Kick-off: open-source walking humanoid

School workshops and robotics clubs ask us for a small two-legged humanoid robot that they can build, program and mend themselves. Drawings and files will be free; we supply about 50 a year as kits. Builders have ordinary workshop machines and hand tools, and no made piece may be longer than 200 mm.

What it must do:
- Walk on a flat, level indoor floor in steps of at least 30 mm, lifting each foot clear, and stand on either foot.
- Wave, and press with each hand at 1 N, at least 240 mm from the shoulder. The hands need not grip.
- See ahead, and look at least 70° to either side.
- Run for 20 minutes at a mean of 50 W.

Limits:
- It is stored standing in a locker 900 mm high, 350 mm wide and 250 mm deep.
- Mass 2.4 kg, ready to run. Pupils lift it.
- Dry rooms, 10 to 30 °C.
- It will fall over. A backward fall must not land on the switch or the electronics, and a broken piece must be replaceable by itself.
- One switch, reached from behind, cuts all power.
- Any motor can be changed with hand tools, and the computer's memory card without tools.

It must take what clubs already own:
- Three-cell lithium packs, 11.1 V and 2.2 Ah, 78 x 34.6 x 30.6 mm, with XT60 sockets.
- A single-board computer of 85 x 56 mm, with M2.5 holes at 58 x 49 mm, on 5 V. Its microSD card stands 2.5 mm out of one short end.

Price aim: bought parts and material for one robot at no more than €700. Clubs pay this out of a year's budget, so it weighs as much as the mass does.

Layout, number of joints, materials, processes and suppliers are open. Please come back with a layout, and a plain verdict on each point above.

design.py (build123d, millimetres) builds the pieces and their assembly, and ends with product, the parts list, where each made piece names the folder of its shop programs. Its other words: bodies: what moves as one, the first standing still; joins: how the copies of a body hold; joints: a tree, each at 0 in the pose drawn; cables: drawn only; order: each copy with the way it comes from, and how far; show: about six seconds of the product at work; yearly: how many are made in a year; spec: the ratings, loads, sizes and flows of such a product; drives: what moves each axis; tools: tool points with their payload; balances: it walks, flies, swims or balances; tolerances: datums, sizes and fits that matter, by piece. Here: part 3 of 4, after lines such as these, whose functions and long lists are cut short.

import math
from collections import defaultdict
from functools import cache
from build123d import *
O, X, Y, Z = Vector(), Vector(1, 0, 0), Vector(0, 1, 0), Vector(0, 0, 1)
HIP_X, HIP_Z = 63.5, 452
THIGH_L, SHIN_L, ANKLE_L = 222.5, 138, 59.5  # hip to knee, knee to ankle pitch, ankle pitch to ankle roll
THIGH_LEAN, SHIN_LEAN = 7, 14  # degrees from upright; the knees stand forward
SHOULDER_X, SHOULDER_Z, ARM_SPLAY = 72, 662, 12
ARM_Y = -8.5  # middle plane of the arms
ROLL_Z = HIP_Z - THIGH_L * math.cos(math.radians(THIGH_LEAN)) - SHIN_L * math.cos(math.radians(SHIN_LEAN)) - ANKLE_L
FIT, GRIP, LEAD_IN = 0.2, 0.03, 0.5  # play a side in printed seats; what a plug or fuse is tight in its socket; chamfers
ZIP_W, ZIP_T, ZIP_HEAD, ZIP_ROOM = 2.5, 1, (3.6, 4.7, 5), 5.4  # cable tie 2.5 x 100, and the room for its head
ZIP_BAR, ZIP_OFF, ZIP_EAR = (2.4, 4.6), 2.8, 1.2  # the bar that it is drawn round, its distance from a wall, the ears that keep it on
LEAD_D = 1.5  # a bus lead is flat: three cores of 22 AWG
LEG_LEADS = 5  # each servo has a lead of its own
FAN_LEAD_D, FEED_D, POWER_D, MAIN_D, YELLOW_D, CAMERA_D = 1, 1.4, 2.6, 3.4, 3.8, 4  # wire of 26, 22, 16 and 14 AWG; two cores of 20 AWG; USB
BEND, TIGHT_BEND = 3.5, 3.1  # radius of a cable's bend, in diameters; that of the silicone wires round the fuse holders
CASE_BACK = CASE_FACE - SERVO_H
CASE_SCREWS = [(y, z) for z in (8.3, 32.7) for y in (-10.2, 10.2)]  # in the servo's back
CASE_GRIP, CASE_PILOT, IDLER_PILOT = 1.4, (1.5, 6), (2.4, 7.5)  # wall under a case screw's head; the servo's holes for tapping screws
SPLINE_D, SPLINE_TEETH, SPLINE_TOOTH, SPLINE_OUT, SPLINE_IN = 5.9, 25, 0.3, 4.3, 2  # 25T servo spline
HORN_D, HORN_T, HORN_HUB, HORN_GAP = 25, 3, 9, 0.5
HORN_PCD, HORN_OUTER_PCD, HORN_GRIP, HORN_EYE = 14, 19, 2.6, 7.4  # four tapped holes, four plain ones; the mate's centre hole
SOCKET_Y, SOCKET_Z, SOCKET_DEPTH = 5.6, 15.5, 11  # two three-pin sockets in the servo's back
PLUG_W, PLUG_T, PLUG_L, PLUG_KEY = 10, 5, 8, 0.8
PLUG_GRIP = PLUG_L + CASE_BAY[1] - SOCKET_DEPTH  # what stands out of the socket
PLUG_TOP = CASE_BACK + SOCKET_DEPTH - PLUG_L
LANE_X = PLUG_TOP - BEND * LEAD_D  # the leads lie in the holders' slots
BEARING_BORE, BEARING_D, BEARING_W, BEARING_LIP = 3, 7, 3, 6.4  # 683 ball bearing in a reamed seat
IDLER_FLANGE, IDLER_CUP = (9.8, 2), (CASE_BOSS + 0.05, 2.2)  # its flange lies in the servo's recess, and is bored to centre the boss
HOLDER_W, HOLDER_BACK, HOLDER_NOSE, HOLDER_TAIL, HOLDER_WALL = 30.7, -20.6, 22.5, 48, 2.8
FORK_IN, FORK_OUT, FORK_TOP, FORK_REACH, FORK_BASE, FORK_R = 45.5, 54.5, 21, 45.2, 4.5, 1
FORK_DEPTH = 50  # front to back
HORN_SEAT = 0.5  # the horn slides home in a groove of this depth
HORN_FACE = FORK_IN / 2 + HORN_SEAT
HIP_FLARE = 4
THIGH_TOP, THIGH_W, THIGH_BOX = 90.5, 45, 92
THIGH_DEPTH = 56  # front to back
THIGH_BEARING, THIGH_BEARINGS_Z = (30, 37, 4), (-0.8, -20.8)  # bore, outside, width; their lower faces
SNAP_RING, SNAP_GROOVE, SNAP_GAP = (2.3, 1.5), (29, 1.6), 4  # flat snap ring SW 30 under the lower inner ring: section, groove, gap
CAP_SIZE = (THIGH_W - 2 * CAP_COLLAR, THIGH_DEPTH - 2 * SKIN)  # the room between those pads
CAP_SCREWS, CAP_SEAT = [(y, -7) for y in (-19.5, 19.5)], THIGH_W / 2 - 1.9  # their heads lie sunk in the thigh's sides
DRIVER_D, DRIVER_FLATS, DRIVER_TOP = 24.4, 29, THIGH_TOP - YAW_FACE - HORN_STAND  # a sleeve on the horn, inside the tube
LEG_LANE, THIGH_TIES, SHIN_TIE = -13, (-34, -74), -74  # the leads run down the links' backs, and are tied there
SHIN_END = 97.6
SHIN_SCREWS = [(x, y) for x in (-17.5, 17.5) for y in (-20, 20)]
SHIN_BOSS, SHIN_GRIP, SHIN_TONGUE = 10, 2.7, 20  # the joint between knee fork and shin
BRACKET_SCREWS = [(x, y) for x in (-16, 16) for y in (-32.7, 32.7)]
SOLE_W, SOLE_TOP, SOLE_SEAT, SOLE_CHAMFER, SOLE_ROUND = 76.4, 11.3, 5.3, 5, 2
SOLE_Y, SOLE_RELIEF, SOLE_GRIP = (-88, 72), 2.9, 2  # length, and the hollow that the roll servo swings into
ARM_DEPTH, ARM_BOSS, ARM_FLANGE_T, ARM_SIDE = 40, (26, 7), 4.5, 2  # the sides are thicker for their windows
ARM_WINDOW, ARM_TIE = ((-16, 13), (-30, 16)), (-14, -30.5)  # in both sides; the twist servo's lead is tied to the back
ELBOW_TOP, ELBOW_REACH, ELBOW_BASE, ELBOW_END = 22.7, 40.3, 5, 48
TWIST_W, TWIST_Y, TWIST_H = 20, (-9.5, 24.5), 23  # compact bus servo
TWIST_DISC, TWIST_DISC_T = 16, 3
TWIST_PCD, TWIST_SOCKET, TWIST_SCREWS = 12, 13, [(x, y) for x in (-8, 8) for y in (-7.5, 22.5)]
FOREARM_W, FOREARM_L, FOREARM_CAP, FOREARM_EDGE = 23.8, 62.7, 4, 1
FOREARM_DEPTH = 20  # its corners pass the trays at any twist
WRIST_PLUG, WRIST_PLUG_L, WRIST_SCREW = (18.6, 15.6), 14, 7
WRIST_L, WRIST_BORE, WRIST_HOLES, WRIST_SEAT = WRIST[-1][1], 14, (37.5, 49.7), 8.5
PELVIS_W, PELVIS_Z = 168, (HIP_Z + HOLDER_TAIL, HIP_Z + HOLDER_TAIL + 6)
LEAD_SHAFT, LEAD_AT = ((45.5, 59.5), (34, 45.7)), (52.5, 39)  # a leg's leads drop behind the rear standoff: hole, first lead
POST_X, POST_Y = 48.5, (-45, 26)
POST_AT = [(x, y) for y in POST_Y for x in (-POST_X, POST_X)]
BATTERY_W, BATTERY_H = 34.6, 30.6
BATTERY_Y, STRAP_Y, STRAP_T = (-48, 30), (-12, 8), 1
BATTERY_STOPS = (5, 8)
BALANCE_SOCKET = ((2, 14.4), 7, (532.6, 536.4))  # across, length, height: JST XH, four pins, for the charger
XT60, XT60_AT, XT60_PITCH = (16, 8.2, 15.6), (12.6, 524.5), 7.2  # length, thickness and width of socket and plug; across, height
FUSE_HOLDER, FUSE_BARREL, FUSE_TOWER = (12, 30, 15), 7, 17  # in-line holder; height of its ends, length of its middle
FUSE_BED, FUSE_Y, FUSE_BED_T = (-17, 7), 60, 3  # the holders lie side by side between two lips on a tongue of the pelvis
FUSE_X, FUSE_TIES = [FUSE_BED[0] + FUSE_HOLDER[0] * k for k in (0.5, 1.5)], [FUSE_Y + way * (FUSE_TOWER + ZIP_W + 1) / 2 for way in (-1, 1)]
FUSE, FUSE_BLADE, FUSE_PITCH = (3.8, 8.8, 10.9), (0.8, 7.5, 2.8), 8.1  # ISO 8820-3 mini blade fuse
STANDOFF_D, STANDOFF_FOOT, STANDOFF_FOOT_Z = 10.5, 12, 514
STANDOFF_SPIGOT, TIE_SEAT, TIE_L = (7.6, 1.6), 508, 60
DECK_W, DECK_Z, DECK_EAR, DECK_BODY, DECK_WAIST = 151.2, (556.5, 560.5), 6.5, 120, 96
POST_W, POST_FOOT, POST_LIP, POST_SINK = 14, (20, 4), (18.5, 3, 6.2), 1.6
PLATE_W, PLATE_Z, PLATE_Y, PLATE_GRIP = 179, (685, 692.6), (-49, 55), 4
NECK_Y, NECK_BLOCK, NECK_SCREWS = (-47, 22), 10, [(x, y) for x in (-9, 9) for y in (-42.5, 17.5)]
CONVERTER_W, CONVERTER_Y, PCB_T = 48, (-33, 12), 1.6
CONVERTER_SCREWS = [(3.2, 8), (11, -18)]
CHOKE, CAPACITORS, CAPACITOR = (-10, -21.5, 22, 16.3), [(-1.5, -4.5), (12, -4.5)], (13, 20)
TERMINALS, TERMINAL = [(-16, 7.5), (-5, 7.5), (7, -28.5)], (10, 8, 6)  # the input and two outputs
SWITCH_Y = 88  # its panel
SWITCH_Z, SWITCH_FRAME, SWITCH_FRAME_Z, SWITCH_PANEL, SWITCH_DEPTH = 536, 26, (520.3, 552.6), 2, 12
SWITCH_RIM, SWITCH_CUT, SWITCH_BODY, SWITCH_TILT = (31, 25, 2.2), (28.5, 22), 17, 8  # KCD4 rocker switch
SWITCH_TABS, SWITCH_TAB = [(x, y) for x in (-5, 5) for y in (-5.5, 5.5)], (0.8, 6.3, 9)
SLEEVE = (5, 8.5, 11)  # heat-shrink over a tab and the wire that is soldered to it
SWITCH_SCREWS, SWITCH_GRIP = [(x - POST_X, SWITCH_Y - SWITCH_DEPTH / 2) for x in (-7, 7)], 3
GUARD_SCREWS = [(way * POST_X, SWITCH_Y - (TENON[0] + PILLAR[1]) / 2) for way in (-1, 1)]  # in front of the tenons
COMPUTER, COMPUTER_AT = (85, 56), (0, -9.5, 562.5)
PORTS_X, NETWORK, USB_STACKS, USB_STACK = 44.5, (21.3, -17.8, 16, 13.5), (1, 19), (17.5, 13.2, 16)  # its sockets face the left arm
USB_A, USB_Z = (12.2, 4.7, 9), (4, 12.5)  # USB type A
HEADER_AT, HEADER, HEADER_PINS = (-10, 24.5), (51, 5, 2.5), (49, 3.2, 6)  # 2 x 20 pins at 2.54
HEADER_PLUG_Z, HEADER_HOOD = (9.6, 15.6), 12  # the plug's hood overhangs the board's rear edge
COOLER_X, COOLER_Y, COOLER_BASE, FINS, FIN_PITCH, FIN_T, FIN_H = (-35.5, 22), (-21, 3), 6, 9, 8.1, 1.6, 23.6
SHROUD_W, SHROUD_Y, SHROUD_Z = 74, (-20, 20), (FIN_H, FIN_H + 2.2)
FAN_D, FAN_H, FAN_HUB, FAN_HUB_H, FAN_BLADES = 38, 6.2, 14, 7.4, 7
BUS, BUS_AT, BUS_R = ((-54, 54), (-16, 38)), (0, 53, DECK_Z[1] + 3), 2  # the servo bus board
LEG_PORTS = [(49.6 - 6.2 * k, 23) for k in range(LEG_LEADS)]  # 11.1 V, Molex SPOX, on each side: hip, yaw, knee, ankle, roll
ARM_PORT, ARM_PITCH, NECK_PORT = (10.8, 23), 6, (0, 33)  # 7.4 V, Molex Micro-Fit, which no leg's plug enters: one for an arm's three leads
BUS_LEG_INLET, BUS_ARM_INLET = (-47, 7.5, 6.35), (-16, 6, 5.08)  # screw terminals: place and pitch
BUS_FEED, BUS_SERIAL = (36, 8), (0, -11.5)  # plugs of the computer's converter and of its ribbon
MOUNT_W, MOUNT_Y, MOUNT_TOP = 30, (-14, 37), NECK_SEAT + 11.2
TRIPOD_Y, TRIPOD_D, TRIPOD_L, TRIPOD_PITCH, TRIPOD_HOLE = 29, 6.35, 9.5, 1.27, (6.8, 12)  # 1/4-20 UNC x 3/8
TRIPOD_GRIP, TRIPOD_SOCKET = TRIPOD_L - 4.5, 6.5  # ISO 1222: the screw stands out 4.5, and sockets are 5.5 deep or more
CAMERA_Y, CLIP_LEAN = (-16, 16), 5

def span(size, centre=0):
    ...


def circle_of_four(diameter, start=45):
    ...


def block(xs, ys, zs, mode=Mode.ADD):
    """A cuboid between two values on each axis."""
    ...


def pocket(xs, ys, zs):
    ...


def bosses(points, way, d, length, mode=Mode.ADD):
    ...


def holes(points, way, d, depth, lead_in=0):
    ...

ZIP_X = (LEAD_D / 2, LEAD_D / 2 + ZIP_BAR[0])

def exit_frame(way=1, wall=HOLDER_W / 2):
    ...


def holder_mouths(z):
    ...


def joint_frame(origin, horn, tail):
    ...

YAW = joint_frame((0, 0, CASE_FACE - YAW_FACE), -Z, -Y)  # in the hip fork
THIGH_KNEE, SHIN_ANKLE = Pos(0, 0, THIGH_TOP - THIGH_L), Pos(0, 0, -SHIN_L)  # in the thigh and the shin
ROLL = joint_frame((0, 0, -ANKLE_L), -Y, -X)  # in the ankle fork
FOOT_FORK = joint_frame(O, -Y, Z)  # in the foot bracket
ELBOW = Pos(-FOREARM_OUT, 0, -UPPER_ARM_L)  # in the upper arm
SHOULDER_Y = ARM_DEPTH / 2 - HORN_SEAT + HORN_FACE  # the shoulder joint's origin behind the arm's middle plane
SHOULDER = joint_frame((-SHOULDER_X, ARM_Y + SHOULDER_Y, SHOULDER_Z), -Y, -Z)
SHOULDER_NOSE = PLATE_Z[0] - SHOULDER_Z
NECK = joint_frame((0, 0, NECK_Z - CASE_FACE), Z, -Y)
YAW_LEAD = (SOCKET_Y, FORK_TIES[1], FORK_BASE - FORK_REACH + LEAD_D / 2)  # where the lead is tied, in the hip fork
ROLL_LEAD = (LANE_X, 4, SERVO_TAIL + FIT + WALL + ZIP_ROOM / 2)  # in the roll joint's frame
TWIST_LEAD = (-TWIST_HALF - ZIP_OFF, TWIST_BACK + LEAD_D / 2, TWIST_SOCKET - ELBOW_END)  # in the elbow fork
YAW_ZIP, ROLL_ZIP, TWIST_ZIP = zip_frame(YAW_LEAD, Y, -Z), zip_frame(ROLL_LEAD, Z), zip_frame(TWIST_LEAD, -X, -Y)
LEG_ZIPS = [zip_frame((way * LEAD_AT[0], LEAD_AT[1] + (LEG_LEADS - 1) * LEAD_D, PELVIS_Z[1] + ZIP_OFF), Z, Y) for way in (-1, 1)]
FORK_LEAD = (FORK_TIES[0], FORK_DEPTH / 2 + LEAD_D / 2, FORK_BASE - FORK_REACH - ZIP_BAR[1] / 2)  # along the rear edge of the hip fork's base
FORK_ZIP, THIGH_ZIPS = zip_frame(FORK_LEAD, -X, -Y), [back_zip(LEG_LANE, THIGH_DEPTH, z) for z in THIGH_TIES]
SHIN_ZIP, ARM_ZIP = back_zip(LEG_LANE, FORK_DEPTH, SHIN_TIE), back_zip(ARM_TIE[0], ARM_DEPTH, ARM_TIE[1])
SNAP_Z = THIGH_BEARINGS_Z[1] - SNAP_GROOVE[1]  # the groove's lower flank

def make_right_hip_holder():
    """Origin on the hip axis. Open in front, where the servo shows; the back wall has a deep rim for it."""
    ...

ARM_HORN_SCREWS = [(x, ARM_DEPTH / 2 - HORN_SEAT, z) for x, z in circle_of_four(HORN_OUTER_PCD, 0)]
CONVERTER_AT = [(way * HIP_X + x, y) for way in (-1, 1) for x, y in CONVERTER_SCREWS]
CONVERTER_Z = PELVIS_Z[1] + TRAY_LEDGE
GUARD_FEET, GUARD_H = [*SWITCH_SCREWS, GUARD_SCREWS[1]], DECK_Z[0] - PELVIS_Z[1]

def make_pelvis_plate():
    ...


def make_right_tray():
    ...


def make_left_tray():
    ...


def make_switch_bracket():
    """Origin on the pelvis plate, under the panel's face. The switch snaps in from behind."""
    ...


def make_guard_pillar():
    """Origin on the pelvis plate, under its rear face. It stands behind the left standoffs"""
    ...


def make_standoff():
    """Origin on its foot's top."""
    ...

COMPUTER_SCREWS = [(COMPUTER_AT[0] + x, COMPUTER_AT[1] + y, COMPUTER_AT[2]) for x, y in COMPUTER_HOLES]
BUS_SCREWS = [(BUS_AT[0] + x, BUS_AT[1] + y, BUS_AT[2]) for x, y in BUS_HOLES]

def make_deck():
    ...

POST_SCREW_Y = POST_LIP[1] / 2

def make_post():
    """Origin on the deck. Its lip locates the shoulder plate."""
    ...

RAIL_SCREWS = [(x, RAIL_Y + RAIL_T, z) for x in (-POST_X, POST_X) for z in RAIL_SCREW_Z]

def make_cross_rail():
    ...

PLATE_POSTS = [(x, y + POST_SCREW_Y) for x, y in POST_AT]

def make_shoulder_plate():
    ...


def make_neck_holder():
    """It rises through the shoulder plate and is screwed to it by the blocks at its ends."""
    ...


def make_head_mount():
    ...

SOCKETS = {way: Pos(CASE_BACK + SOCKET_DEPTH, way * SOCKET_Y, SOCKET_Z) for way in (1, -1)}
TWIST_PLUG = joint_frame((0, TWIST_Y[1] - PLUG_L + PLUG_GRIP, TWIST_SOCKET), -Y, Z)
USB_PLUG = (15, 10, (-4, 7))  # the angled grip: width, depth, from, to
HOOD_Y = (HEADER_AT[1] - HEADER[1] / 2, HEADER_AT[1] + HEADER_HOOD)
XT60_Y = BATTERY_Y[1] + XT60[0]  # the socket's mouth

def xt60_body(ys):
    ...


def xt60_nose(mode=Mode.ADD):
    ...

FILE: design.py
def make_battery():
    with BuildPart() as battery:
        block(span(BATTERY_W), BATTERY_Y, (PELVIS_Z[1], PELVIS_Z[1] + BATTERY_H))
        fillet(battery.edges().filter_by(Axis.Y), 1)
        xt60_body((BATTERY_Y[1], XT60_Y))
        xt60_nose(Mode.SUBTRACT)
        block(BALANCE_SOCKET[0], (BATTERY_Y[1] - 1, BATTERY_Y[1] + BALANCE_SOCKET[1]), BALANCE_SOCKET[2])
    return battery.part


FUSE_MOUTH = Pos(0, 0, FUSE_HOLDER[2]) * Rot(90, 0, 0)  # in its holder


def fuse_body(mode=Mode.ADD):
    """Origin in the holder's mouth; half of the body stands out."""
    block(span(FUSE[0] + GRIP * (mode == Mode.ADD)), span(FUSE[1]), span(FUSE[2]), mode)
    for z in span(FUSE_PITCH):
        block(span(FUSE_BLADE[0]), (-FUSE[1] / 2 - FUSE_BLADE[1], 0), span(FUSE_BLADE[2], z), mode)


def make_battery_plug():
    with BuildPart() as plug:  # with the sleeves over its solder cups
        xt60_body((XT60_Y, XT60_Y + XT60[0]))
        fillet(plug.edges().filter_by(Axis.Y), 1)
        xt60_nose()
    return plug.part


def make_fuse_holder():
    """Origin in the middle of its underside. Its leads leave both ends; the fuse goes in from above."""
    with BuildPart() as holder:
        block(span(FUSE_HOLDER[0]), span(FUSE_TOWER), (0, FUSE_HOLDER[2]))
        fillet(holder.edges().filter_by(Axis.Z), 2)
        block(span(FUSE_HOLDER[0]), span(FUSE_HOLDER[1]), (0, FUSE_BARREL))
        with Locations(FUSE_MOUTH):
            fuse_body(Mode.SUBTRACT)
    return holder.part


def make_battery_strap():
    zs = (PELVIS_Z[0] + STRAP_T, PELVIS_Z[1] + BATTERY_H)
    with BuildPart() as strap:
        with BuildSketch(Plane.XZ.offset(-STRAP_Y[1])):
            with Locations((0, sum(zs) / 2)):
                RectangleRounded(BATTERY_W + 2 * STRAP_T, zs[1] - zs[0] + 2 * STRAP_T, STRAP_T)
                Rectangle(BATTERY_W, zs[1] - zs[0], mode=Mode.SUBTRACT)
        extrude(amount=STRAP_Y[1] - STRAP_Y[0])
    return strap.part


def make_switch_housing():
    """The rim seats on z = 0; the rocker faces +z."""
    with BuildPart() as housing:
        block(span(SWITCH_RIM[0]), span(SWITCH_RIM[1]), (0, SWITCH_RIM[2]))
        fillet(housing.edges().filter_by(Axis.Z), 1)
        chamfer(housing.faces().sort_by(Axis.Z)[-1].edges(), 0.5)
        block(span(SWITCH_CUT[0] - 0.3), span(SWITCH_CUT[1] - 0.3), (-SWITCH_BODY, 0))
        with BuildSketch(Plane.XZ):  # snap wedges at both ends
            end = SWITCH_CUT[0] / 2 - 0.2
            Polygon((end, -0.8), (end + 0.75, -3.4), (end, -SWITCH_BODY * 0.65), align=None)
            mirror(about=Plane.YZ)
        extrude(amount=SWITCH_CUT[1] * 0.22, both=True)
        pocket(span(SWITCH_CUT[0] - 2.3), span(SWITCH_CUT[1] - 1.7), (-5.6, SWITCH_RIM[2]))
        holes([(0, 0.4 - SWITCH_CUT[1] / 2, SWITCH_RIM[2] / 2)], Y, 1.3, SWITCH_CUT[1] - 0.8)
        for x, y in SWITCH_TABS:
            block(span(SWITCH_TAB[0], x), span(SWITCH_TAB[1], y), (-SWITCH_BODY - SWITCH_TAB[2], -SWITCH_BODY))
    return housing.part


def make_switch_rocker():
    r, slope, top = SWITCH_CUT[0] / 2 - 1.3, math.tan(math.radians(SWITCH_TILT)), SWITCH_RIM[2] / 2 + 0.3
    with BuildPart() as rocker:
        with BuildSketch(Plane.XZ.rotated((0, SWITCH_TILT, 0))):
            Circle(r)
            Polygon((0, top), (r, top + r * slope), (r, -2), (-r, -2), (-r, top + r * slope), align=None, mode=Mode.INTERSECT)
        extrude(amount=SWITCH_CUT[1] / 2 - 1, both=True)
        bosses([(0, 0.45 - SWITCH_CUT[1] / 2, 0)], Y, 1.2, SWITCH_CUT[1] - 0.9)
    return rocker.part


def make_sleeve():
    """Origin at the tab's root; the wire leaves toward -z."""
    with BuildPart() as sleeve:
        with BuildSketch():
            SlotOverall(SLEEVE[1], SLEEVE[0], rotation=90)
        extrude(amount=-SLEEVE[2])
        pocket(span(SWITCH_TAB[0] - GRIP), span(SWITCH_TAB[1]), (-SWITCH_TAB[2], 0))
        holes([(0, 0, -SWITCH_TAB[2])], -Z, MAIN_D + 2 * FIT, SLEEVE[2])
    return sleeve.part


def make_fuse():
    with BuildPart() as fuse:
        fuse_body()
    return fuse.part


def cable_tie(xs, zs):
    """Drawn tight round what lies between these values, its tail cut off."""
    with BuildPart() as tie:
        with BuildSketch(Plane.XZ):
            with Locations((sum(xs) / 2, sum(zs) / 2)):
                RectangleRounded(xs[1] - xs[0] + 2 * ZIP_T, zs[1] - zs[0] + 2 * ZIP_T, ZIP_T)
                Rectangle(xs[1] - xs[0], zs[1] - zs[0], mode=Mode.SUBTRACT)
        extrude(amount=ZIP_W / 2, both=True)
        block((xs[1], xs[1] + ZIP_HEAD[0]), span(ZIP_HEAD[1]), span(ZIP_HEAD[2], sum(zs) / 2))
    return tie.part


def make_cable_tie(leads=1):
    """Round a stack of leads and the bar."""
    return cable_tie(((0.5 - leads) * LEAD_D, ZIP_X[1] + FIT / 2), span(ZIP_BAR[1] + FIT / 2))


def make_fuse_holder_tie():
    """Round both holders and the tongue under them; origin on the pelvis plate."""
    return cable_tie(FUSE_BED, (-FUSE_BED_T, FUSE_BARREL))


# ---------------------------------------------------------------- Where each copy stands, and how it gets there

PLACES, BODIES, JOINS, JOINTS, DRIVES, CABLES = defaultdict(list), defaultdict(list, torso=[]), [], [], [], []
WORLD = Location()
# The machine screws are bought with a nylon locking patch: walking shakes them, and liquid thread lock crazes ABS.
DISC_SCREW, HORN_SCREW, AXLE_SCREW, SPLINE_SCREW, SHORT_SCREW, FRAME_SCREW, TIE_SCREW, TRIPOD_SCREW = (
    f"{name} screw, nylon patch" for name in ("Disc", "Horn", "Axle", "Spline", "Short frame", "Frame", "Tie", "Tripod"))
SERVO_SCREW = "Servo screw"  # it forms its thread in the servo's case
# Peak at stall, speed without load. The legs' servos give 2.9 N m and 270 degrees a second at 12 V; they run on the battery's 11.1 V.
RATINGS = {"Leg servo": dict(rated=0.98, peak=2.7, speed=250), "Servo": dict(rated=0.63, peak=1.9, speed=300),
           "Twist servo": dict(rated=0.33, peak=1.0, speed=300)}


class Side:
    """Maps what is drawn on the robot's right to either side."""

    def __init__(self, name, flip):
        self.name, self.flip = name, flip

    def point(self, frame, at=O):
        p = (frame * Pos(*at)).position
        return Vector(p.X * self.flip, p.Y, p.Z)

    def points(self, frame, *points):
        return [self.point(frame, p) for p in points]

    def way(self, frame, along):
        return self.point(frame, along) - self.point(frame)

    def place(self, frame, handed=False):
        """handed: the piece is mirrored about its own YZ plane, or is symmetric about it; otherwise it is symmetric about XZ."""
        return Plane(self.point(frame), x_dir=self.way(frame, X) * (self.flip if handed else 1), z_dir=self.way(frame, Z)).location

    def own(self, words):
        return f"{self.name} {words}"


RIGHT, LEFT = Side("right", 1), Side("left", -1)


def numbers(vector):
    return [round(v, 4) + 0.0 for v in vector]


def copy(piece, place, body="torso"):
    PLACES[piece].append(place)
    BODIES[body].append(f"{piece}-{len(PLACES[piece])}")
    return BODIES[body][-1]


def put(names, way=None, travel=25):
    step = {"put": [names] if isinstance(names, str) else names}
    return step if way is None else {**step, "from": numbers(way), "travel": travel}


def group(name, steps, way, travel):
    return [{"group": name, "steps": steps}, put("@" + name, way, travel)]


def fit(piece, seats, way, body="torso", frame=WORLD, side=RIGHT, travel=20):
    """Screws or inserts that go in along way, and their step."""
    out = -side.way(frame, way)
    return put([copy(piece, Plane(side.point(frame, seat), z_dir=out).location, body) for seat in seats], out, travel)


def inserts(piece, host, *where, **more):
    step = fit(piece, *where, **more)
    JOINS.extend([name, host, "press"] for name in step["put"])  # they are melted in with an iron
    return step


def tied(host, body, side, *frames, piece="Cable tie"):
    """The cable ties that take the leads' pull off the plugs."""
    names = [copy(piece, side.place(frame), body) for frame in frames]
    JOINS.extend([name, host, "tie"] for name in names)
    return {"put": names, "in_place": "tied"}


def hinge(name, on, moves, at, axis, limits, side, drive, rating):
    """axis is given for the right side; on the left the same angle gives the mirrored move."""
    JOINTS.append({"name": name, "type": "hinge", "on": on, "moves": moves, "at": numbers(at), "range": limits,
                   "axis": numbers(Vector(axis.X, axis.Y * side.flip, axis.Z * side.flip))})
    DRIVES.append({"joint": name, "by": drive, **rating})


class Servo:
    """A bus servo between two bodies. fixed and turned are the joint's frame on each of them."""

    def __init__(self, kind, side, name, on, moves, fixed, turned, limits, sense=1):
        self.side, self.on, self.moves, self.fixed, self.turned = side, on, moves, fixed, turned
        self.out = side.way(fixed, X)
        self.case, self.output = copy(f"{kind} case", side.place(fixed), on), copy(f"{kind} output", side.place(turned), moves)
        self.horn = copy("Horn", side.place(self.turned), moves)
        hinge(name, on, moves, side.point(fixed), RIGHT.way(fixed, X) * sense, limits, side, [self.case, self.output], RATINGS[kind])

    def seated(self, *moves):
        """moves: its way out of the holder, in the joint's frame."""
        return {"put": [self.case, self.output], "path": [numbers(self.side.way(self.fixed, move)) for move in moves]}

    def case_screws(self, screws=CASE_SCREWS):
        return fit(SERVO_SCREW, [(CASE_BACK - CASE_GRIP, y, z) for y, z in screws], X, self.on, self.fixed, self.side)

    def plugged(self, socket=1):
        plug = copy("Bus plug", self.side.place(self.fixed * SOCKETS[socket]), self.on)
        JOINS.append([plug, self.case, "press"])  # plugged in by hand
        return put(plug, -self.out)

    def into(self, holder, socket=1, idler=False, screws=CASE_SCREWS, moves=(65 * X,)):
        """The steps that seat it in its holder. The idler post is pressed in first, and centres it before the case screws are tightened."""
        steps = []
        if idler:
            post = copy("Idler post", Plane(self.side.point(self.fixed, (CASE_BACK, 0, 0)), z_dir=-self.out).location, self.on)
            JOINS.append([post, holder, "press"])
            steps.append(put(post, self.out, 50))
        return [*steps, self.seated(*moves), self.case_screws(screws), self.plugged(socket)]

    def horn_on(self, travel=25):
        return put(self.horn, self.out, travel)

    def spline_screw(self, travel=20):
        return fit(SPLINE_SCREW, [(HORN_FACE, 0, 0)], -X, self.moves, self.turned, self.side, travel)

    def horn_screws(self):
        return fit(HORN_SCREW, [(HORN_FACE + HORN_GRIP, y, z) for y, z in circle_of_four(HORN_PCD)], -X, self.moves, self.turned, self.side)

    def bearing_into(self, fork_copy):
        place = Plane(self.side.point(self.fixed, (-FORK_IN / 2, 0, 0)), z_dir=-self.out).location
        inner, outer = copy("Bearing inner ring", place, self.on), copy("Bearing outer ring", place, self.moves)
        JOINS.append([outer, fork_copy, "press"])
        return put([inner, outer], self.out, 10)

    def fork_on(self, name, steps):
        """The fork's group slides up over horn and idler, and is screwed to both."""
        idler = fit(AXLE_SCREW, [(-FORK_IN / 2 - BEARING_W, 0, 0)], X, self.on, self.fixed, self.side)
        return [self.horn_on(), *group(name, steps, self.side.way(self.turned, -Z), 70), self.horn_screws(), self.spline_screw(), idler]


HIP = Pos(-HIP_X, 0, HIP_Z)
THIGH = HIP * Rot(-THIGH_LEAN, 0, 0)
THIGH_CAP = THIGH * Pos(0, 0, -THIGH_TOP)
KNEE = THIGH_CAP * THIGH_KNEE
SHIN = KNEE * Rot(THIGH_LEAN + SHIN_LEAN, 0, 0)
ANKLE = SHIN * SHIN_ANKLE
ANKLE_FORK = ANKLE * Rot(-SHIN_LEAN, 0, 0)
FOOT = ANKLE_FORK * Pos(0, 0, -ANKLE_L)
SOLE = FOOT * Pos(0, 0, -ROLL_Z)
ARM = Pos(-SHOULDER_X, ARM_Y, SHOULDER_Z) * Rot(0, ARM_SPLAY, 0)
TWIST = ARM * ELBOW * Pos(0, 0, -ELBOW_END)
FOREARM = TWIST * Pos(0, 0, HORN_SEAT - TWIST_DISC_T)
WRIST_TUBE = FOREARM * Pos(0, 0, -FOREARM_L)
HAND = WRIST_TUBE * Pos(0, 0, -WRIST_L)


def leg(side):
    """A whole leg, built on the bench and then screwed under the pelvis."""
    own, Own = side.own, lambda words: side.own(words).capitalize()
    fork_body, thigh_body, shin_body, ankle_body, foot_body = (own(w) for w in ("hip", "thigh", "shin", "ankle", "foot"))
    # Ranges count from the pose as drawn. Feet that stand side by side meet at 25 degrees of yaw: the controller keeps them apart.
    hip = Servo("Leg servo", side, own("hip pitch"), "torso", fork_body, HIP, THIGH, [-30 - THIGH_LEAN, 90 - THIGH_LEAN], -1)
    yaw = Servo("Leg servo", side, own("thigh yaw"), fork_body, thigh_body, THIGH * YAW, THIGH * YAW, [-45, 45])
    knee = Servo("Leg servo", side, own("knee pitch"), thigh_body, shin_body, KNEE, SHIN, [-THIGH_LEAN - SHIN_LEAN, 100 - THIGH_LEAN - SHIN_LEAN])
    ankle = Servo("Leg servo", side, own("ankle pitch"), shin_body, ankle_body, ANKLE, ANKLE_FORK, [-45 - SHIN_LEAN, 45 - SHIN_LEAN], -1)
    roll = Servo("Leg servo", side, own("ankle roll"), ankle_body, foot_body, ANKLE_FORK * ROLL, FOOT * FOOT_FORK, [-25, 25])
    holder = copy(Own("hip holder"), side.place(HIP, True))
    hip_fork = copy(Own("hip fork"), side.place(THIGH, True), fork_body)
    cap = copy("Thigh cap", side.place(THIGH_CAP), thigh_body)
    upper, lower = ([copy(f"Thigh bearing {ring} ring", side.place(THIGH_CAP * Pos(0, 0, z)), body)
                     for ring, body in (("inner", fork_body), ("outer", thigh_body))] for z in THIGH_BEARINGS_Z)
    snap_ring = copy("Snap ring", side.place(THIGH_CAP * Pos(0, 0, SNAP_Z + SNAP_GROOVE[1] - SNAP_RING[1]), True), fork_body)
    driver = copy("Yaw driver", side.place(THIGH_CAP), thigh_body)
    thigh = copy(Own("thigh"), side.place(THIGH_CAP, True), thigh_body)
    knee_fork = copy("Knee fork", side.place(SHIN), shin_body)
    shin = copy(Own("shin"), side.place(SHIN, True), shin_body)
    ankle_fork = copy(Own("ankle fork"), side.place(ANKLE_FORK, True), ankle_body)
    bracket = copy("Foot bracket", side.place(FOOT, True), foot_body)
    sole, pad = (copy(piece, side.place(SOLE, True), foot_body) for piece in ("Sole", "Sole pad"))
    JOINS.extend([[pad, sole, "glue"], [snap_ring, hip_fork, "snap"], [driver, cap, "press"],
                  *[[ring, seat, "press"] for rings in (upper, lower) for ring, seat in zip(rings, (hip_fork, cap))]])
    down = side.way(THIGH, -Z)
    sides = [(way, [(way * x, y, z) for y, z in CAP_SCREWS]) for x in (CAP_SIZE[0] / 2 - FIT, CAP_SEAT) for way in (-1, 1)]
    steps = [
        put(holder), inserts("Insert M3", holder, holder_mouths(HOLDER_TAIL), -Z, "torso", HIP, side), *hip.into(holder, idler=True),
        # The yaw servo's case screws come last, when the driver has brought it in line with the thigh's bearings.
        *hip.fork_on(own("hip fork"), [
            put(hip_fork), hip.bearing_into(hip_fork), yaw.seated(-65 * Z), yaw.plugged(), yaw.horn_on(40), yaw.spline_screw(45),
            *group(own("thigh cap"), [
                put(cap), *[inserts("Insert M3", cap, seats, -way * X, thigh_body, THIGH_CAP, side) for way, seats in sides[:2]],
                put(upper, -down, 10), put(lower, down, 20)], down, 35),
            put(snap_ring, down, 15), put(driver, down, 40),
            fit(HORN_SCREW, [(x, y, DRIVER_TOP - HORN_GRIP) for x, y in circle_of_four(HORN_PCD)], Z, thigh_body, THIGH_CAP, side, 40),
            yaw.case_screws()]),
        *group(own("thigh"), [put(thigh), *knee.into(thigh, idler=True)], down, 40),
        *[fit(SHORT_SCREW, seats, -way * X, thigh_body, THIGH_CAP, side) for way, seats in sides[2:]],
        *knee.fork_on(own("shin"), [
            put(shin), inserts("Insert M3", shin, [(x, y, -FORK_REACH) for x, y in SHIN_SCREWS], -Z, shin_body, SHIN, side),
            *ankle.into(shin, idler=True), put(knee_fork, side.way(SHIN, Z)), knee.bearing_into(knee_fork),
            fit(SHORT_SCREW, [(x, y, SHIN_GRIP - FORK_REACH) for x, y in SHIN_SCREWS], -Z, shin_body, SHIN, side)]),
        *ankle.fork_on(own("ankle"), [
            put(ankle_fork), ankle.bearing_into(ankle_fork), *roll.into(ankle_fork, idler=True, moves=((IDLER_FLANGE[1] + FIT / 2) * X, -65 * Y))]),
        *roll.fork_on(own("foot"), [
            put(bracket), roll.bearing_into(bracket),
            inserts("Insert M3", bracket, [(x, y, SOLE_SEAT) for x, y in BRACKET_SCREWS], Z, foot_body, SOLE, side)]),
        put(sole, -Z), fit(SHORT_SCREW, [(x, y, SOLE_SEAT - SOLE_GRIP) for x, y in BRACKET_SCREWS], Z, foot_body, SOLE, side),
        put(pad, -Z),
        tied(holder, "torso", side, HIP * exit_frame(wall=HOLDER_W / 2 + HIP_FLARE)), tied(hip_fork, fork_body, side, THIGH * YAW_ZIP),
        tied(thigh, thigh_body, side, KNEE * exit_frame()), tied(shin, shin_body, side, ANKLE * exit_frame()),
        tied(ankle_fork, ankle_body, side, ANKLE_FORK * ROLL * ROLL_ZIP),
        # Each link has a tie for the leads that pass it, so that each joint keeps its own loop.
        tied(hip_fork, fork_body, side, THIGH * FORK_ZIP, piece="Thigh cable tie"),
        tied(thigh, thigh_body, side, *[THIGH_CAP * frame for frame in THIGH_ZIPS], piece="Thigh cable tie"),
        tied(shin, shin_body, side, SHIN * SHIN_ZIP, piece="Shin cable tie")]
    return [*group(own("leg"), steps, -Z, 40), fit(FRAME_SCREW, holder_mouths(HOLDER_TAIL + PLATE_GRIP), -Z, "torso", HIP, side)]


def shoulder_and_arm(side):
    """The steps that hang the shoulder's servo under the plate, and those that build the arm and push it onto the spline."""
    own, Own = side.own, lambda words: side.own(words).capitalize()
    arm_body, elbow_body, hand_body = (own(w) for w in ("upper arm", "elbow", "forearm"))
    # The shoulder's range starts at the splay as drawn: further in, the forearm would meet the tray.
    shoulder = Servo("Servo", side, own("shoulder roll"), "torso", arm_body, SHOULDER, ARM * joint_frame((0, SHOULDER_Y, 0), -Y, -Z), [0, 90], -1)
    elbow = Servo("Servo", side, own("elbow pitch"), arm_body, elbow_body, ARM * ELBOW, ARM * ELBOW, [-90, 90], -1)
    holder = copy("Shoulder holder", side.place(SHOULDER))
    upper = copy(Own("upper arm"), side.place(ARM, True), arm_body)
    elbow_fork = copy(Own("elbow fork"), side.place(ARM * ELBOW, True), elbow_body)
    case = copy("Twist servo case", side.place(TWIST, True), elbow_body)
    output = copy("Twist servo output", side.place(TWIST, True), hand_body)
    plug = copy("Bus plug", side.place(TWIST * TWIST_PLUG), elbow_body)
    JOINS.append([plug, case, "press"])  # plugged in by hand
    hinge(own("forearm twist"), elbow_body, hand_body, side.point(TWIST), RIGHT.way(TWIST, Z), [-90, 90], side, [case, output],
          RATINGS["Twist servo"])
    forearm, wrist, hand = (copy(piece, side.place(frame, True), hand_body)
                            for piece, frame in (("Forearm", FOREARM), ("Wrist tube", WRIST_TUBE), ("Ball hand", HAND)))
    down = side.way(ARM, -Z)
    hang = [*group(own("shoulder"), [put(holder), inserts("Insert M3", holder, holder_mouths(-SHOULDER_NOSE), Z, "torso", SHOULDER, side),
                                     *shoulder.into(holder, socket=-1)], Y, 50),
            fit(FRAME_SCREW, holder_mouths(-SHOULDER_NOSE - PLATE_GRIP), Z, "torso", SHOULDER, side)]
    steps = [
        put(upper), inserts("Insert M2.5", upper, ARM_HORN_SCREWS, -Y, arm_body, ARM, side), put(shoulder.horn, Y),
        fit(HORN_SCREW, [(x, y + HORN_T, z) for x, y, z in ARM_HORN_SCREWS], -Y, arm_body, ARM, side),
        *elbow.into(upper, idler=True, screws=CASE_SCREWS[:2]),
        *elbow.fork_on(own("elbow"), [
            put(elbow_fork), elbow.bearing_into(elbow_fork), put([case, output], down, 40),
            fit(SERVO_SCREW, [(x, y, TWIST_H + CASE_GRIP) for x, y in TWIST_SCREWS], -Z, elbow_body, TWIST, side), put(plug, Y)]),
        put(forearm, down), fit(DISC_SCREW, [(x, y, -FOREARM_CAP) for x, y in circle_of_four(TWIST_PCD)], Z, hand_body, FOREARM, side, 75),
        put(wrist, down), fit("Tapping screw", [(0, FOREARM_DEPTH / 2, WRIST_SCREW)], -Y, hand_body, WRIST_TUBE, side),
        put(hand, down, 40), fit("Hand screw", [(0, WRIST_SEAT, -z) for z in WRIST_HOLES], -Y, hand_body, WRIST_TUBE, side, 25),
        tied(upper, arm_body, side, ARM * ELBOW * exit_frame(), ARM * ARM_ZIP), tied(elbow_fork, elbow_body, side, ARM * ELBOW * TWIST_ZIP)]
    return [*hang, {"group": own("arm"), "steps": steps},
            {"put": ["@" + own("arm")], "path": [[0, -SPLINE_OUT, 0], [-80 * side.flip, 0, 0]]}, shoulder.spline_screw(50),
            tied(holder, "torso", side, SHOULDER * exit_frame(-1)), tied(holder, "torso", side, SHOULDER * exit_frame(), piece="Arm cable tie")]


FUSE_PLACES = [Pos(x, FUSE_Y, PELVIS_Z[1]) for x in FUSE_X]
FUSE_HOLDERS = [copy("Fuse holder", place) for place in FUSE_PLACES]


def frame():
    """Pelvis, standoffs, deck and posts, drawn together by four long screws from below."""
    pelvis, deck = copy("Pelvis plate", WORLD), copy("Deck", WORLD)
    props = [copy(piece, Pos(x, SWITCH_Y, PELVIS_Z[1])) for piece, (x, _) in zip(("Switch bracket", "Guard pillar"), GUARD_SCREWS)]
    ties = tied(pelvis, "torso", RIGHT, *[Pos(0, y, PELVIS_Z[1]) for y in FUSE_TIES], piece="Fuse holder tie")
    JOINS.extend([tie, holder, "tie"] for tie in ties["put"] for holder in FUSE_HOLDERS)
    steps = [put(pelvis), inserts("Insert M3", pelvis, [(x, y, PELVIS_Z[1]) for x, y in CONVERTER_AT], -Z),
             put(props, Z), fit("Tapping screw", [(x, y, PELVIS_Z[1] - SWITCH_GRIP) for x, y in GUARD_FEET], Z),
             *[inserts("Insert M3", prop, [(x, y, DECK_Z[0])], -Z) for prop, (x, y) in zip(props, GUARD_SCREWS)],
             put([copy("Standoff", Pos(x, y, STANDOFF_FOOT_Z)) for x, y in POST_AT], Z),
             *[put(holder, Z) for holder in FUSE_HOLDERS], ties,
             put(deck, Z), inserts("Insert M2.5", deck, COMPUTER_SCREWS + BUS_SCREWS, -Z),
             fit(SHORT_SCREW, [(x, y, DECK_Z[1]) for x, y in GUARD_SCREWS], -Z)]
    for k, (x, y) in enumerate(POST_AT, 1):
        post = copy("Post", Pos(x, y, DECK_Z[1]))
        steps += group(f"post {k}", [put(post), inserts("Insert M4", post, [(x, y, DECK_Z[1] - POST_SINK)], Z),
                                     inserts("Insert M3", post, [(x, y + POST_SCREW_Y, PLATE_Z[0])], -Z)], Z, 20)
    return [*steps, fit(TIE_SCREW, [(x, y, TIE_SEAT) for x, y in POST_AT], Z, travel=80)]


SWITCH = Plane((-POST_X, SWITCH_Y, SWITCH_Z), x_dir=-Z, z_dir=Y).location
BOARD_TOP = Pos(*COMPUTER_AT) * Pos(0, 0, PCB_T)
USB = BOARD_TOP * Pos(PORTS_X, USB_STACKS[1], USB_Z[0]) * Rot(0, 0, -90)


def electrics():
    steps = []
    for side in (RIGHT, LEFT):
        x = -side.flip * HIP_X
        place = Pos(x, 0, CONVERTER_Z)
        module = [copy("Converter board", place), copy("Converter choke", place),
                  *[copy("Converter capacitor", place * Pos(*p)) for p in CAPACITORS]]
        holder = copy(side.own("tray").capitalize(), Pos(x, 0, PELVIS_Z[1]))
        steps += [*group(side.own("converter"), [put(holder), put(module, Z, 30)], -side.flip * X, 70),
                  fit(SHORT_SCREW, [(*p, PCB_T) for p in CONVERTER_SCREWS], -Z, frame=place)]
    housing, rocker = copy("Switch housing", SWITCH), copy("Switch rocker", SWITCH * Pos(0, 0, SWITCH_RIM[2] / 2), "rocker")
    JOINTS.append({"name": "power switch", "type": "hinge", "on": "torso", "moves": "rocker",
                   "at": numbers(RIGHT.point(SWITCH, (0, 0, SWITCH_RIM[2] / 2))), "axis": numbers(RIGHT.way(SWITCH, Y)),
                   "range": [-2 * SWITCH_TILT, 0], "holds_by": [housing, rocker]})
    computer = [copy("Computer board", Pos(*COMPUTER_AT)), *[copy(piece, BOARD_TOP) for piece in ("Computer ports", "Computer cooler", "Computer fan")]]
    battery, plug, strap = (copy(piece, WORLD) for piece in ("Battery", "Battery plug", "Battery strap"))
    fuses = [copy(piece, place * FUSE_MOUTH) for piece, place in zip(("Leg fuse", "Servo fuse"), FUSE_PLACES)]
    header, memory = copy("Header plug", BOARD_TOP), copy("Memory card", Pos(*COMPUTER_AT))
    sleeves = [copy("Sleeve", SWITCH * Pos(x, y, -SWITCH_BODY)) for x, y in SWITCH_TABS]
    JOINS.extend([[housing, "Switch bracket-1", "snap"], [computer[1], computer[0], "solder"],
                  *[[fuse, holder, "press"] for fuse, holder in zip(fuses, FUSE_HOLDERS)],  # plugged in by hand
                  [plug, battery, "press"], [header, computer[1], "press"], [memory, computer[0], "press"],  # plugged in by hand
                  *[[sleeve, housing, "press"] for sleeve in sleeves],  # shrunk on
                  [strap, battery, "tie"], [strap, "Pelvis plate-1", "tie"],  # it closes by hook and loop
                  [computer[2], computer[1], "glue"]])  # by its thermal pad
    return [*steps, put([housing, rocker], Y, 40), put(sleeves, -Y, 12),
            put(computer[:2], Z, 60), fit(HORN_SCREW, [(x, y, z + PCB_T) for x, y, z in COMPUTER_SCREWS], -Z),
            put(computer[2:], Z, 40), put(header, Z), put(memory, -X, 15),
            put(copy("Cross rail", WORLD), Z, 60), fit("Tapping screw", RAIL_SCREWS, -Y),
            put(copy("Bus board", Pos(*BUS_AT)), Z), fit(HORN_SCREW, [(x, y, z + PCB_T) for x, y, z in BUS_SCREWS], -Z),
            tied("Pelvis plate-1", "torso", RIGHT, *LEG_ZIPS, piece="Leg cable tie"),
            {"put": [battery], "path": [[0, 0, BATTERY_STOPS[0] + LEAD_IN], [0, -110, 0]]}, put(plug, Y, 10), put(fuses, Z, 15),
            {"put": [strap], "in_place": "tied"}]


def plate_and_head():
    """Built on the shoulder plate, which then goes onto the posts."""
    plate, holder, mount = copy("Shoulder plate", WORLD), copy("Neck holder", WORLD), copy("Head mount", WORLD, "head")
    neck = Servo("Servo", RIGHT, "neck yaw", "torso", "head", NECK, NECK, [-80, 80])
    webcam = [copy(piece, WORLD, "head") for piece in ("Webcam body", "Webcam face", "Webcam lens")]
    steps = [put(plate), *group("neck", [put(holder), inserts("Insert M3", holder, [(x, y, PLATE_Z[0]) for x, y in NECK_SCREWS], -Z),
                                         *neck.into(holder)], -Z, 30),
             fit(FRAME_SCREW, [(x, y, PLATE_Z[0] + PLATE_GRIP) for x, y in NECK_SCREWS], -Z),
             neck.horn_on(), neck.spline_screw(), put(mount, Z), neck.horn_screws(),
             put(webcam, Z), fit(TRIPOD_SCREW, [(0, TRIPOD_Y, MOUNT_TOP - TRIPOD_GRIP)], Z, "head")]
    usb = copy("USB plug", USB)
    JOINS.append([usb, "Computer ports-1", "press"])  # plugged in by hand
    return [*group("shoulders", steps, Z, 80), fit(FRAME_SCREW, [(x, y, PLATE_Z[0] + PLATE_GRIP) for x, y in PLATE_POSTS], -Z), put(usb, X)]


# Every hole on a lead's way passes the plug of its servo. The converters are set to their voltages before any load is wired.
ORDER = [*frame(), *leg(RIGHT), *leg(LEFT), *electrics(), *plate_and_head(), *shoulder_and_arm(RIGHT), *shoulder_and_arm(LEFT)]


# ---------------------------------------------------------------- Cables

SHEATHS = {"black": "black rubber", "red": "#b8323a plastic", "yellow": "#cdbb4c plastic"}
CHEEK_X = (FORK_IN + FORK_OUT) / 4  # the leads loop behind the cheeks
BUS_TOP, TERMINAL_Z = BUS_AT[2] + PCB_T, CONVERTER_Z + PCB_T + TERMINAL[2] / 2

TAB_END = HOLDER_W / 2 + ZIP_OFF + ZIP_W + BEND * LEAD_D  # a lead that turns here is straight where it is tied
LEAD_Z = 588.5  # the leads leave the bus board at this height


def run(body, corners, radius):
    """Points and directions along a polyline whose corners are rounded."""
    ways = [(b - a).normalized() for a, b in zip(corners, corners[1:])]
    stops = [(corners[0], ways[0])]
    for corner, into, out in zip(corners[1:], ways, ways[1:]):
        half = math.radians(into.get_angle(out)) / 2
        reach, inward = radius * math.tan(half), radius / math.cos(half) - radius
        stops += [(corner - into * reach, into), (corner + (out - into).normalized() * inward, (into + out).normalized()), (corner + out * reach, out)]
    stops.append((corners[-1], ways[-1]))
    return [[body, numbers(p), numbers(way)] for k, (p, way) in enumerate(stops) if k == 0 or (p - stops[k - 1][0]).length > FIT]


def cable(d, colour, *runs, bend=BEND):
    """runs: a body and the corners that the cable passes on it. From one run to the next it hangs free."""
    stops = [stop for body, corners in runs for stop in run(body, [Vector(p) for p in corners], bend * d)]
    CABLES.append({"d": d, "finish": SHEATHS[colour], "through": stops})


def stacked(k, *corners):
    """The way of a flat lead that lies k places behind the one whose corners are given."""
    corners = [Vector(p) for p in corners]
    ways = [(b - a).normalized() for a, b in zip(corners, corners[1:])]
    backs = [(Y - way * way.Y).normalized() for way in ways]
    return [p + (a + b) * (k * LEAD_D / (1 + a.dot(b))) for p, a, b in zip(corners, [backs[0], *backs], [*backs, backs[-1]])]


def inbound(y, way=1):
    """From y along the groove to a servo's plug."""
    return [(LANE_X, way * y, SOCKET_Z), (LANE_X, way * SOCKET_Y, SOCKET_Z), (PLUG_TOP, way * SOCKET_Y, SOCKET_Z)]


def from_port(side, x, y):
    """Up from a port of the bus board."""
    return [(-side.flip * x, BUS_AT[1] + y, z) for z in (BUS_TOP, LEAD_Z)]


def leg_leads(side):
    """Five leads leave the torso in one stack, and run down the leg's back; at each servo the foremost turns off.
    From one link's tie to the next, a loop holds that joint's slack."""
    on = side.points
    hip, thigh, shin, ankle = (side.own(w) for w in ("hip", "thigh", "shin", "ankle"))
    shaft_x, (yaw_x, _, yaw_z), (_, edge_y, edge_z) = HIP_X - LEAD_AT[0], YAW_LEAD, FORK_LEAD
    roll_y, roll_end = ROLL_LEAD[1], HOLDER_TAIL - LEAD_D / 2
    thigh_y, shin_y, straight = (THIGH_DEPTH + LEAD_D) / 2, (FORK_DEPTH + LEAD_D) / 2, ZIP_W + BEND * LEAD_D

    def from_board(k):
        return from_port(side, *LEG_PORTS[k]) + on(WORLD, (-LEAD_AT[0], LEAD_AT[1] + k * LEAD_D, LEAD_Z + (LEG_LEADS - k) * LEAD_D))

    def past_the_hip(k):
        y = LEAD_AT[1] + 3 * LEAD_D
        loop = stacked(k - 3, (shaft_x, y, HOLDER_TAIL), (shaft_x, y, 32), (shaft_x + 4, 72, 16), (CHEEK_X, 76, 0))
        return "torso", from_board(k) + on(HIP, *loop[1:])

    def round_the_fork(k):
        return hip, on(THIGH, *stacked(k - 2, (CHEEK_X, 74, -24), (CHEEK_X, 67, -36), (14, 44, -40), (4, edge_y, edge_z), (LEG_LANE - 1, edge_y, edge_z),
                                       (LEG_LANE, edge_y, -56), (LEG_LANE, 48, -70), (LEG_LANE, 51, -78)))

    def down_the_thigh(k):
        onward = [(LEG_LANE, 58, -85), (LEG_LANE, 64, -87)] if k > 2 else []
        way = on(THIGH_CAP, *stacked(k - 2, (LEG_LANE, 51, -8), (LEG_LANE, 48, -15), (LEG_LANE, thigh_y, THIGH_TIES[0] + straight),
                                     (LEG_LANE, thigh_y, THIGH_TIES[1] - straight - 2 if onward else -THIGH_BOX), *onward))
        return thigh, way + ([] if onward else on(KNEE, (LANE_X, TAB_END, SOCKET_Z + 9), *inbound(TAB_END)))

    def down_the_shin(k):
        onward = [(LEG_LANE - 2, 42, -92), (LEG_LANE - 2, 46, -100)] if k > 3 else []
        way = on(SHIN, *stacked(k - 3, (-CHEEK_X, 62, -48), (-CHEEK_X + 1, 56, -57), (LEG_LANE, shin_y, SHIN_TIE + straight),
                                (LEG_LANE, shin_y, SHIN_TIE - straight if onward else -SHIN_END), *onward))
        return shin, way + ([] if onward else on(ANKLE, (LANE_X, TAB_END, SOCKET_Z + 9), *inbound(TAB_END)))

    cable(LEAD_D, "black", ("torso", from_board(0) + on(HIP, (shaft_x, LEAD_AT[1], 34), (LANE_X, 32, SOCKET_Z + 12), *inbound(32))))
    cable(LEAD_D, "black", past_the_hip(1),
          (hip, on(THIGH, (CHEEK_X, 72, -23), (CHEEK_X, 65, -33), (yaw_x, 40, -34), (yaw_x, 28, yaw_z), (yaw_x, -SOCKET_Z, yaw_z + FIT))
           + on(THIGH * YAW, (PLUG_TOP, SOCKET_Y, SOCKET_Z))))
    cable(LEAD_D, "black", past_the_hip(2), round_the_fork(2), down_the_thigh(2))
    cable(LEAD_D, "black", past_the_hip(3), round_the_fork(3), down_the_thigh(3), down_the_shin(3))
    cable(LEAD_D, "black", past_the_hip(4), round_the_fork(4), down_the_thigh(4), down_the_shin(4),
          (ankle, on(ANKLE_FORK, (-CHEEK_X, 48, -30), (-CHEEK_X, 40, -43))
           + on(ANKLE_FORK * ROLL, (-34, roll_y, roll_end), (LANE_X, roll_y, roll_end), (LANE_X, roll_y, SOCKET_Z), (PLUG_TOP, roll_y, SOCKET_Z))))


def arm_leads(side):
    """The shoulder's lead ends at its inner tab; those of twist servo and elbow are tied to the outer one, and loop on to the arm.
    The twist servo's is tied to the upper arm too, and has a second loop for the elbow."""
    on, arm, elbow = side.points, side.own("upper arm"), side.own("elbow")
    behind, (x, y, z) = ARM_Y + SHOULDER_Y - LANE_X, TWIST_LEAD
    (tie_x, tie_z), tie_y, straight = ARM_TIE, (ARM_DEPTH + LEAD_D) / 2, ZIP_W + BEND * LEAD_D

    def from_board(k):
        x = TAB_END - SHOULDER_X - 2 * k
        return from_port(side, ARM_PORT[0] + (1 - k) * ARM_PITCH, ARM_PORT[1]) + on(WORLD, (x, 85 + 3 * k, LEAD_Z), (x, behind + 8 * k, 628))

    def past_the_shoulder(k, *onward):
        lane = LANE_X - (k - 1) * LEAD_D
        return "torso", from_board(k) + on(SHOULDER, (lane - 8, -8, SOCKET_Z), (lane, 7, SOCKET_Z), (lane, TAB_END, SOCKET_Z),
                                           *[(lane - back, TAB_END - inward, SOCKET_Z + down) for back, inward, down in onward])

    cable(LEAD_D, "black", ("torso", from_board(0) + on(SHOULDER, *inbound(TAB_END, -1))))
    cable(LEAD_D, "black", past_the_shoulder(1, (0, 0, 22), (-14, 0, 26), (-20, 1, 20)),
          (arm, on(ARM, (tie_x - 4, 37, tie_z + 2), (tie_x - 3, 33, tie_z + straight), (tie_x, tie_y, tie_z + straight), (tie_x, tie_y, tie_z - straight),
                   (tie_x - 1, 50, tie_z - straight), (tie_x - 2, 60, tie_z - 14))),
          (elbow, on(ARM * ELBOW, (LANE_X - 1, 60, z + 6), (LANE_X - 2, 48, z), (LANE_X - 2.5, y, z), (x + 2, y, z),
                     (-8, y + 6, z), (0, y + 6, z), (0, TWIST_Y[1] + PLUG_GRIP, z))))
    cable(LEAD_D, "black", past_the_shoulder(2, (12, 0, 10)),
          (arm, on(ARM * ELBOW, (-14.5, 80, 28), (-15, 75, 20), (-19, 32, 20), *inbound(TAB_END - 2))))


def terminal(side, k, pole):
    """The mouth of a converter's k-th terminal; pole is 1 for plus, -1 for minus."""
    return -side.flip * HIP_X + TERMINALS[k][0] + 2.5 * pole, TERMINALS[k][1] + TERMINAL[1] / 2, TERMINAL_Z


def inlet(place, way):
    """Where a wire ends in a terminal of the bus board; way is 1 for the pole at +x."""
    return BUS_AT[0] + place[0] + way * place[2] / 2, BUS_AT[1] + place[1] - 2, BUS_TOP + 6


def power_leads():
    tab_y, (front, rear), wire_z = SWITCH_Y - SWITCH_BODY - SWITCH_TAB[2], span(FUSE_HOLDER[1], FUSE_Y), PELVIS_Z[1] + FUSE_BARREL / 2
    (outer, inner), (low, high) = span(2 * SWITCH_TABS[-1][1], -POST_X), span(2 * SWITCH_TABS[-1][0], SWITCH_Z)
    (main_x, arms_x), cups, (minus_z, plus_z) = span(MAIN_D, XT60_AT[0]), XT60_Y + XT60[0], span(XT60_PITCH, XT60_AT[1])
    # battery plug to the two fuse holders, by their own leads
    for d, start, x in zip((MAIN_D, POWER_D), (main_x, arms_x), FUSE_X):
        cable(d, "red", ("torso", [(start, cups, plus_z), (start, 87, plus_z), (x, 87, wire_z), (x, rear, wire_z)]), bend=TIGHT_BEND)
    # the legs' fuse to the bus board, by the switch's inner pole, and the return
    plus, minus, x = inlet(BUS_LEG_INLET, 1), inlet(BUS_LEG_INLET, -1), FUSE_X[0]
    cable(MAIN_D, "red", ("torso", [(x, front, wire_z), (x, 34.4, wire_z), (x, 34.6, 530.8), (inner, 46, low + 1), (inner, tab_y, low)]),
          bend=TIGHT_BEND)
    cable(MAIN_D, "red", ("torso", [(inner, tab_y, high), (inner - 1, 44, high), (plus[0], 44, plus[2]), plus]))
    cable(MAIN_D, "black", ("torso", [(main_x, cups, minus_z), (main_x, 74, minus_z), (-19, 74, minus_z), (-48.5, 44, 517), (-49, 44, minus[2]), minus]))
    # the arms' fuse to their converter, by the outer pole, and the return
    plus, minus, x = terminal(RIGHT, 0, 1), terminal(RIGHT, 0, -1), FUSE_X[1]
    cable(POWER_D, "red", ("torso", [(x, front, wire_z), (x, 36, wire_z), (x, 37.5, 527), (-41, 51, 527), (outer, 51, low), (outer, tab_y, low)]),
          bend=TIGHT_BEND)
    cable(POWER_D, "red", ("torso", [(outer, tab_y, high), (outer, 51, high), (-63, 44, 526), (plus[0], 30, 519), (plus[0], 20, TERMINAL_Z), plus]))
    cable(POWER_D, "black", ("torso", [(arms_x, cups, minus_z), (arms_x, 77.5, minus_z), (-20, 77.5, minus_z), (-48, 51, 515),
                                       (minus[0], 48.5, TERMINAL_Z), minus]))
    for pole, colour, lane, x, over in ((1, "red", 33.5, -48, 582), (-1, "black", 36.5, -45, 577)):
        # that converter to the bus board, up behind a rear standoff
        start, end = terminal(RIGHT, 1, pole), inlet(BUS_ARM_INLET, pole)
        cable(POWER_D, colour, ("torso", [start, (start[0], lane, TERMINAL_Z), (x, lane, TERMINAL_Z), (x, 40, 550), (x, 40, over),
                                          (end[0], 40 - pole, end[2]), end]))
        # the bus board to the computer's converter, down behind the other
        (x, y), end = (BUS_AT[0] + BUS_FEED[0] - 1.25 * pole, BUS_AT[1] + BUS_FEED[1]), terminal(LEFT, 0, pole)
        shaft, level, aside = 46 - pole, TERMINAL_Z + pole, 35 + pole
        cable(FEED_D, colour, ("torso", [(x, y, BUS_TOP), (x, y, 584), (shaft, 41, 584), (shaft, 41, level), (aside, 36, level),
                                         (aside, 17.5, level), (end[0], 17.5, level), end]))
    # the yellow twin lead brings 5 V to the computer's header
    hood = RIGHT.point(BOARD_TOP, (-11, HOOD_Y[1] - 3, HEADER_PLUG_Z[0]))
    outlet = (HIP_X + TERMINALS[2][0] - TERMINAL[0] / 2, -31, TERMINAL_Z)
    cable(YELLOW_D, "yellow", ("torso", [outlet, (58, -34.6, 515.5), (43, -34.6, 523), (19.5, -24, 538.5), (hood.X, hood.Y, 556.5), hood]))
    # the fan's two leads are crimped into that plug, at pins 4 (5 V) and 6 (ground), and rise behind a fin of the cooler
    rim = math.sqrt((FAN_D / 2) ** 2 - FIN_PITCH ** 2)
    for colour, y, z in (("red", HEADER_AT[1], SHROUD_Z[1] + 1.5), ("black", HEADER_AT[1] + 1.5, SHROUD_Z[1] + 3)):
        cable(FAN_LEAD_D, colour, ("torso", RIGHT.points(BOARD_TOP, (-FIN_PITCH, y, HEADER_PLUG_Z[1]), (-FIN_PITCH, y, z), (-FIN_PITCH, rim, z))))


def signal_leads():
    # the ribbon from the computer's header to the bus board passes through the cross rail's lower window
    serial, hood = (BUS_AT[0] + BUS_SERIAL[0], BUS_AT[1] + BUS_SERIAL[1]), RIGHT.point(BOARD_TOP, (0, HOOD_Y[1], HEADER_PLUG_Z[1] - 2))
    cable(1, "black", ("torso", [(*serial, BUS_TOP), (*serial, hood.Z), hood]))
    # the webcam's lead, with a loop for the neck; it comes to the socket over the computer's ports
    usb, over = RIGHT.point(USB, (0, USB_PLUG[1] / 2, USB_PLUG[2][1])), 589
    cable(CAMERA_D, "black", ("torso", [usb, (usb.X, usb.Y + 4, over), (17, 18, over), (20.6, 28, 632), (19, 31, 650)]),
          ("head", [(14.5, 72, 714), (13, 72, 752), (8, CAMERA_Y[1], 752)]))
    # the neck servo's lead runs up behind it
    slot = RIGHT.point(NECK * SOCKETS[1], (-PLUG_L, -LEAD_D, 0))
    low = slot.Z - BEND * LEAD_D
    cable(LEAD_D, "black", ("torso", [*from_port(LEFT, *NECK_PORT), (0, 68, LEAD_Z), (15.5, 58, LEAD_Z), (20.6, 46, 632), (18.5, 46, low),
                                      (slot.X, 36, low), (slot.X, slot.Y, low), slot]))


for each in (RIGHT, LEFT):
    leg_leads(each)
    arm_leads(each)
power_leads()
signal_leads()


# It has no hip roll. To bring its weight over one foot it bends that knee and rolls both ankles, so that both soles stay flat.

WALK_LEAN, WALK_TURN, WALK_ARM = 8.5, -10, 60  # degrees: over the standing foot; the free foot's turn; the standing side's arm held out
# Leg and pelvis give under the weight, so the free foot is lifted clear before it moves. Turned in, it swings wide of the other.
WALK_STRIDE, WALK_LIFT = 35, 25
# Torso and forearms lean forward, and the standing foot stays behind the hip, so that hip and ankle share the knee's load.
WALK_STOOP, WALK_ELBOW, WALK_BEHIND = 8, 85, 12
WALK_COUNTER = 0.2  # the hips move back by this share of the free foot's way, and keep the weight where it is
WALK_SHIFT, WALK_SWING = 1.1, 0.5  # seconds


def pose(seconds, *moves, **more):
    return {"move": {name.replace("_", " "): round(angle, 1) for move in (*moves, more) for name, angle in move.items()}, "seconds": round(seconds, 2)}


def limb(side, **moves):
    return {f"{side}_{name}": angle for name, angle in moves.items()}


def foot(side, ahead=0, raised=0, roll=0, turn=0, stoop=0):
    """A leg's angles that hold its foot level, this far ahead of and above its place as drawn."""
    drawn = ANKLE.position - HIP.position
    forward, down = ahead - drawn.Y, -drawn.Z - raised
    knee = math.acos((forward ** 2 + down ** 2 - THIGH_L ** 2 - SHIN_L ** 2) / (2 * THIGH_L * SHIN_L))
    hip = math.atan2(forward, down) + math.atan2(SHIN_L * math.sin(knee), THIGH_L + SHIN_L * math.cos(knee))
    hip, knee = math.degrees(hip) - THIGH_LEAN, math.degrees(knee) - THIGH_LEAN - SHIN_LEAN
    return limb(side, hip_pitch=hip + stoop, knee_pitch=knee, ankle_pitch=knee - hip, ankle_roll=roll, thigh_yaw=turn)


def step(free, standing, start, end, seconds):
    """The weight goes over the standing foot; the free one is lifted at start and set down at end, counted from the other."""
    shorter = 2 * HIP_X * math.tan(math.radians(WALK_LEAN))

    def legs(ahead, lift=0, turn=0):
        behind = WALK_BEHIND - WALK_COUNTER * ahead
        return foot(standing, -behind, shorter, -WALK_LEAN, 0, WALK_STOOP), foot(free, ahead - behind, lift, WALK_LEAN, turn, WALK_STOOP)

    swing = [(start, WALK_LIFT), ((start + end) / 2, WALK_LIFT, WALK_TURN), (end, WALK_LIFT), (end, 0)]
    return [pose(seconds, *legs(start), limb(standing, shoulder_roll=WALK_ARM, elbow_pitch=WALK_ELBOW),
                 limb(free, shoulder_roll=0, elbow_pitch=WALK_ELBOW)),
            *[pose(WALK_SWING, *legs(*place)) for place in swing]]


def both_arms(seconds, neck, **moves):
    return pose(seconds, limb("right", **moves), limb("left", **moves), neck_yaw=neck)


SHOW = [*step("right", "left", 0, WALK_STRIDE, WALK_SHIFT), *step("left", "right", -WALK_STRIDE, 0, 1.5 * WALK_SHIFT),
        pose(WALK_SHIFT, foot("right"), foot("left"), right_shoulder_roll=0),
        both_arms(0.8, 50, shoulder_roll=80, elbow_pitch=70, forearm_twist=60), both_arms(0.8, -50, elbow_pitch=10, forearm_twist=-60),
        both_arms(0.8, 0, shoulder_roll=0, elbow_pitch=0, forearm_twist=0)]


def copies(piece, shape):
    return [place * shape for place in PLACES[piece]]


if __name__ == "__main__":
    assembly = Compound(children=[
        *copies("Pelvis plate", make_pelvis_plate()),  # Pelvis plate
        *copies("Standoff", make_standoff()),  # Standoff
        *copies("Deck", make_deck()),  # Deck
        *copies("Post", make_post()),  # Post
        *copies("Cross rail", make_cross_rail()),  # Cross rail
        *copies("Shoulder plate", make_shoulder_plate()),  # Shoulder plate
        *copies("Neck holder", make_neck_holder()),  # Neck holder
        *copies("Head mount", make_head_mount()),  # Head mount
        *copies("Right tray", make_right_tray()),  # Right tray
        *copies("Left tray", make_left_tray()),  # Left tray
        *copies("Switch bracket", make_switch_bracket()),  # Switch bracket
        *copies("Guard pillar", make_guard_pillar()),  # Guard pillar
        *copies("Right hip holder", make_right_hip_holder()),  # Right hip holder
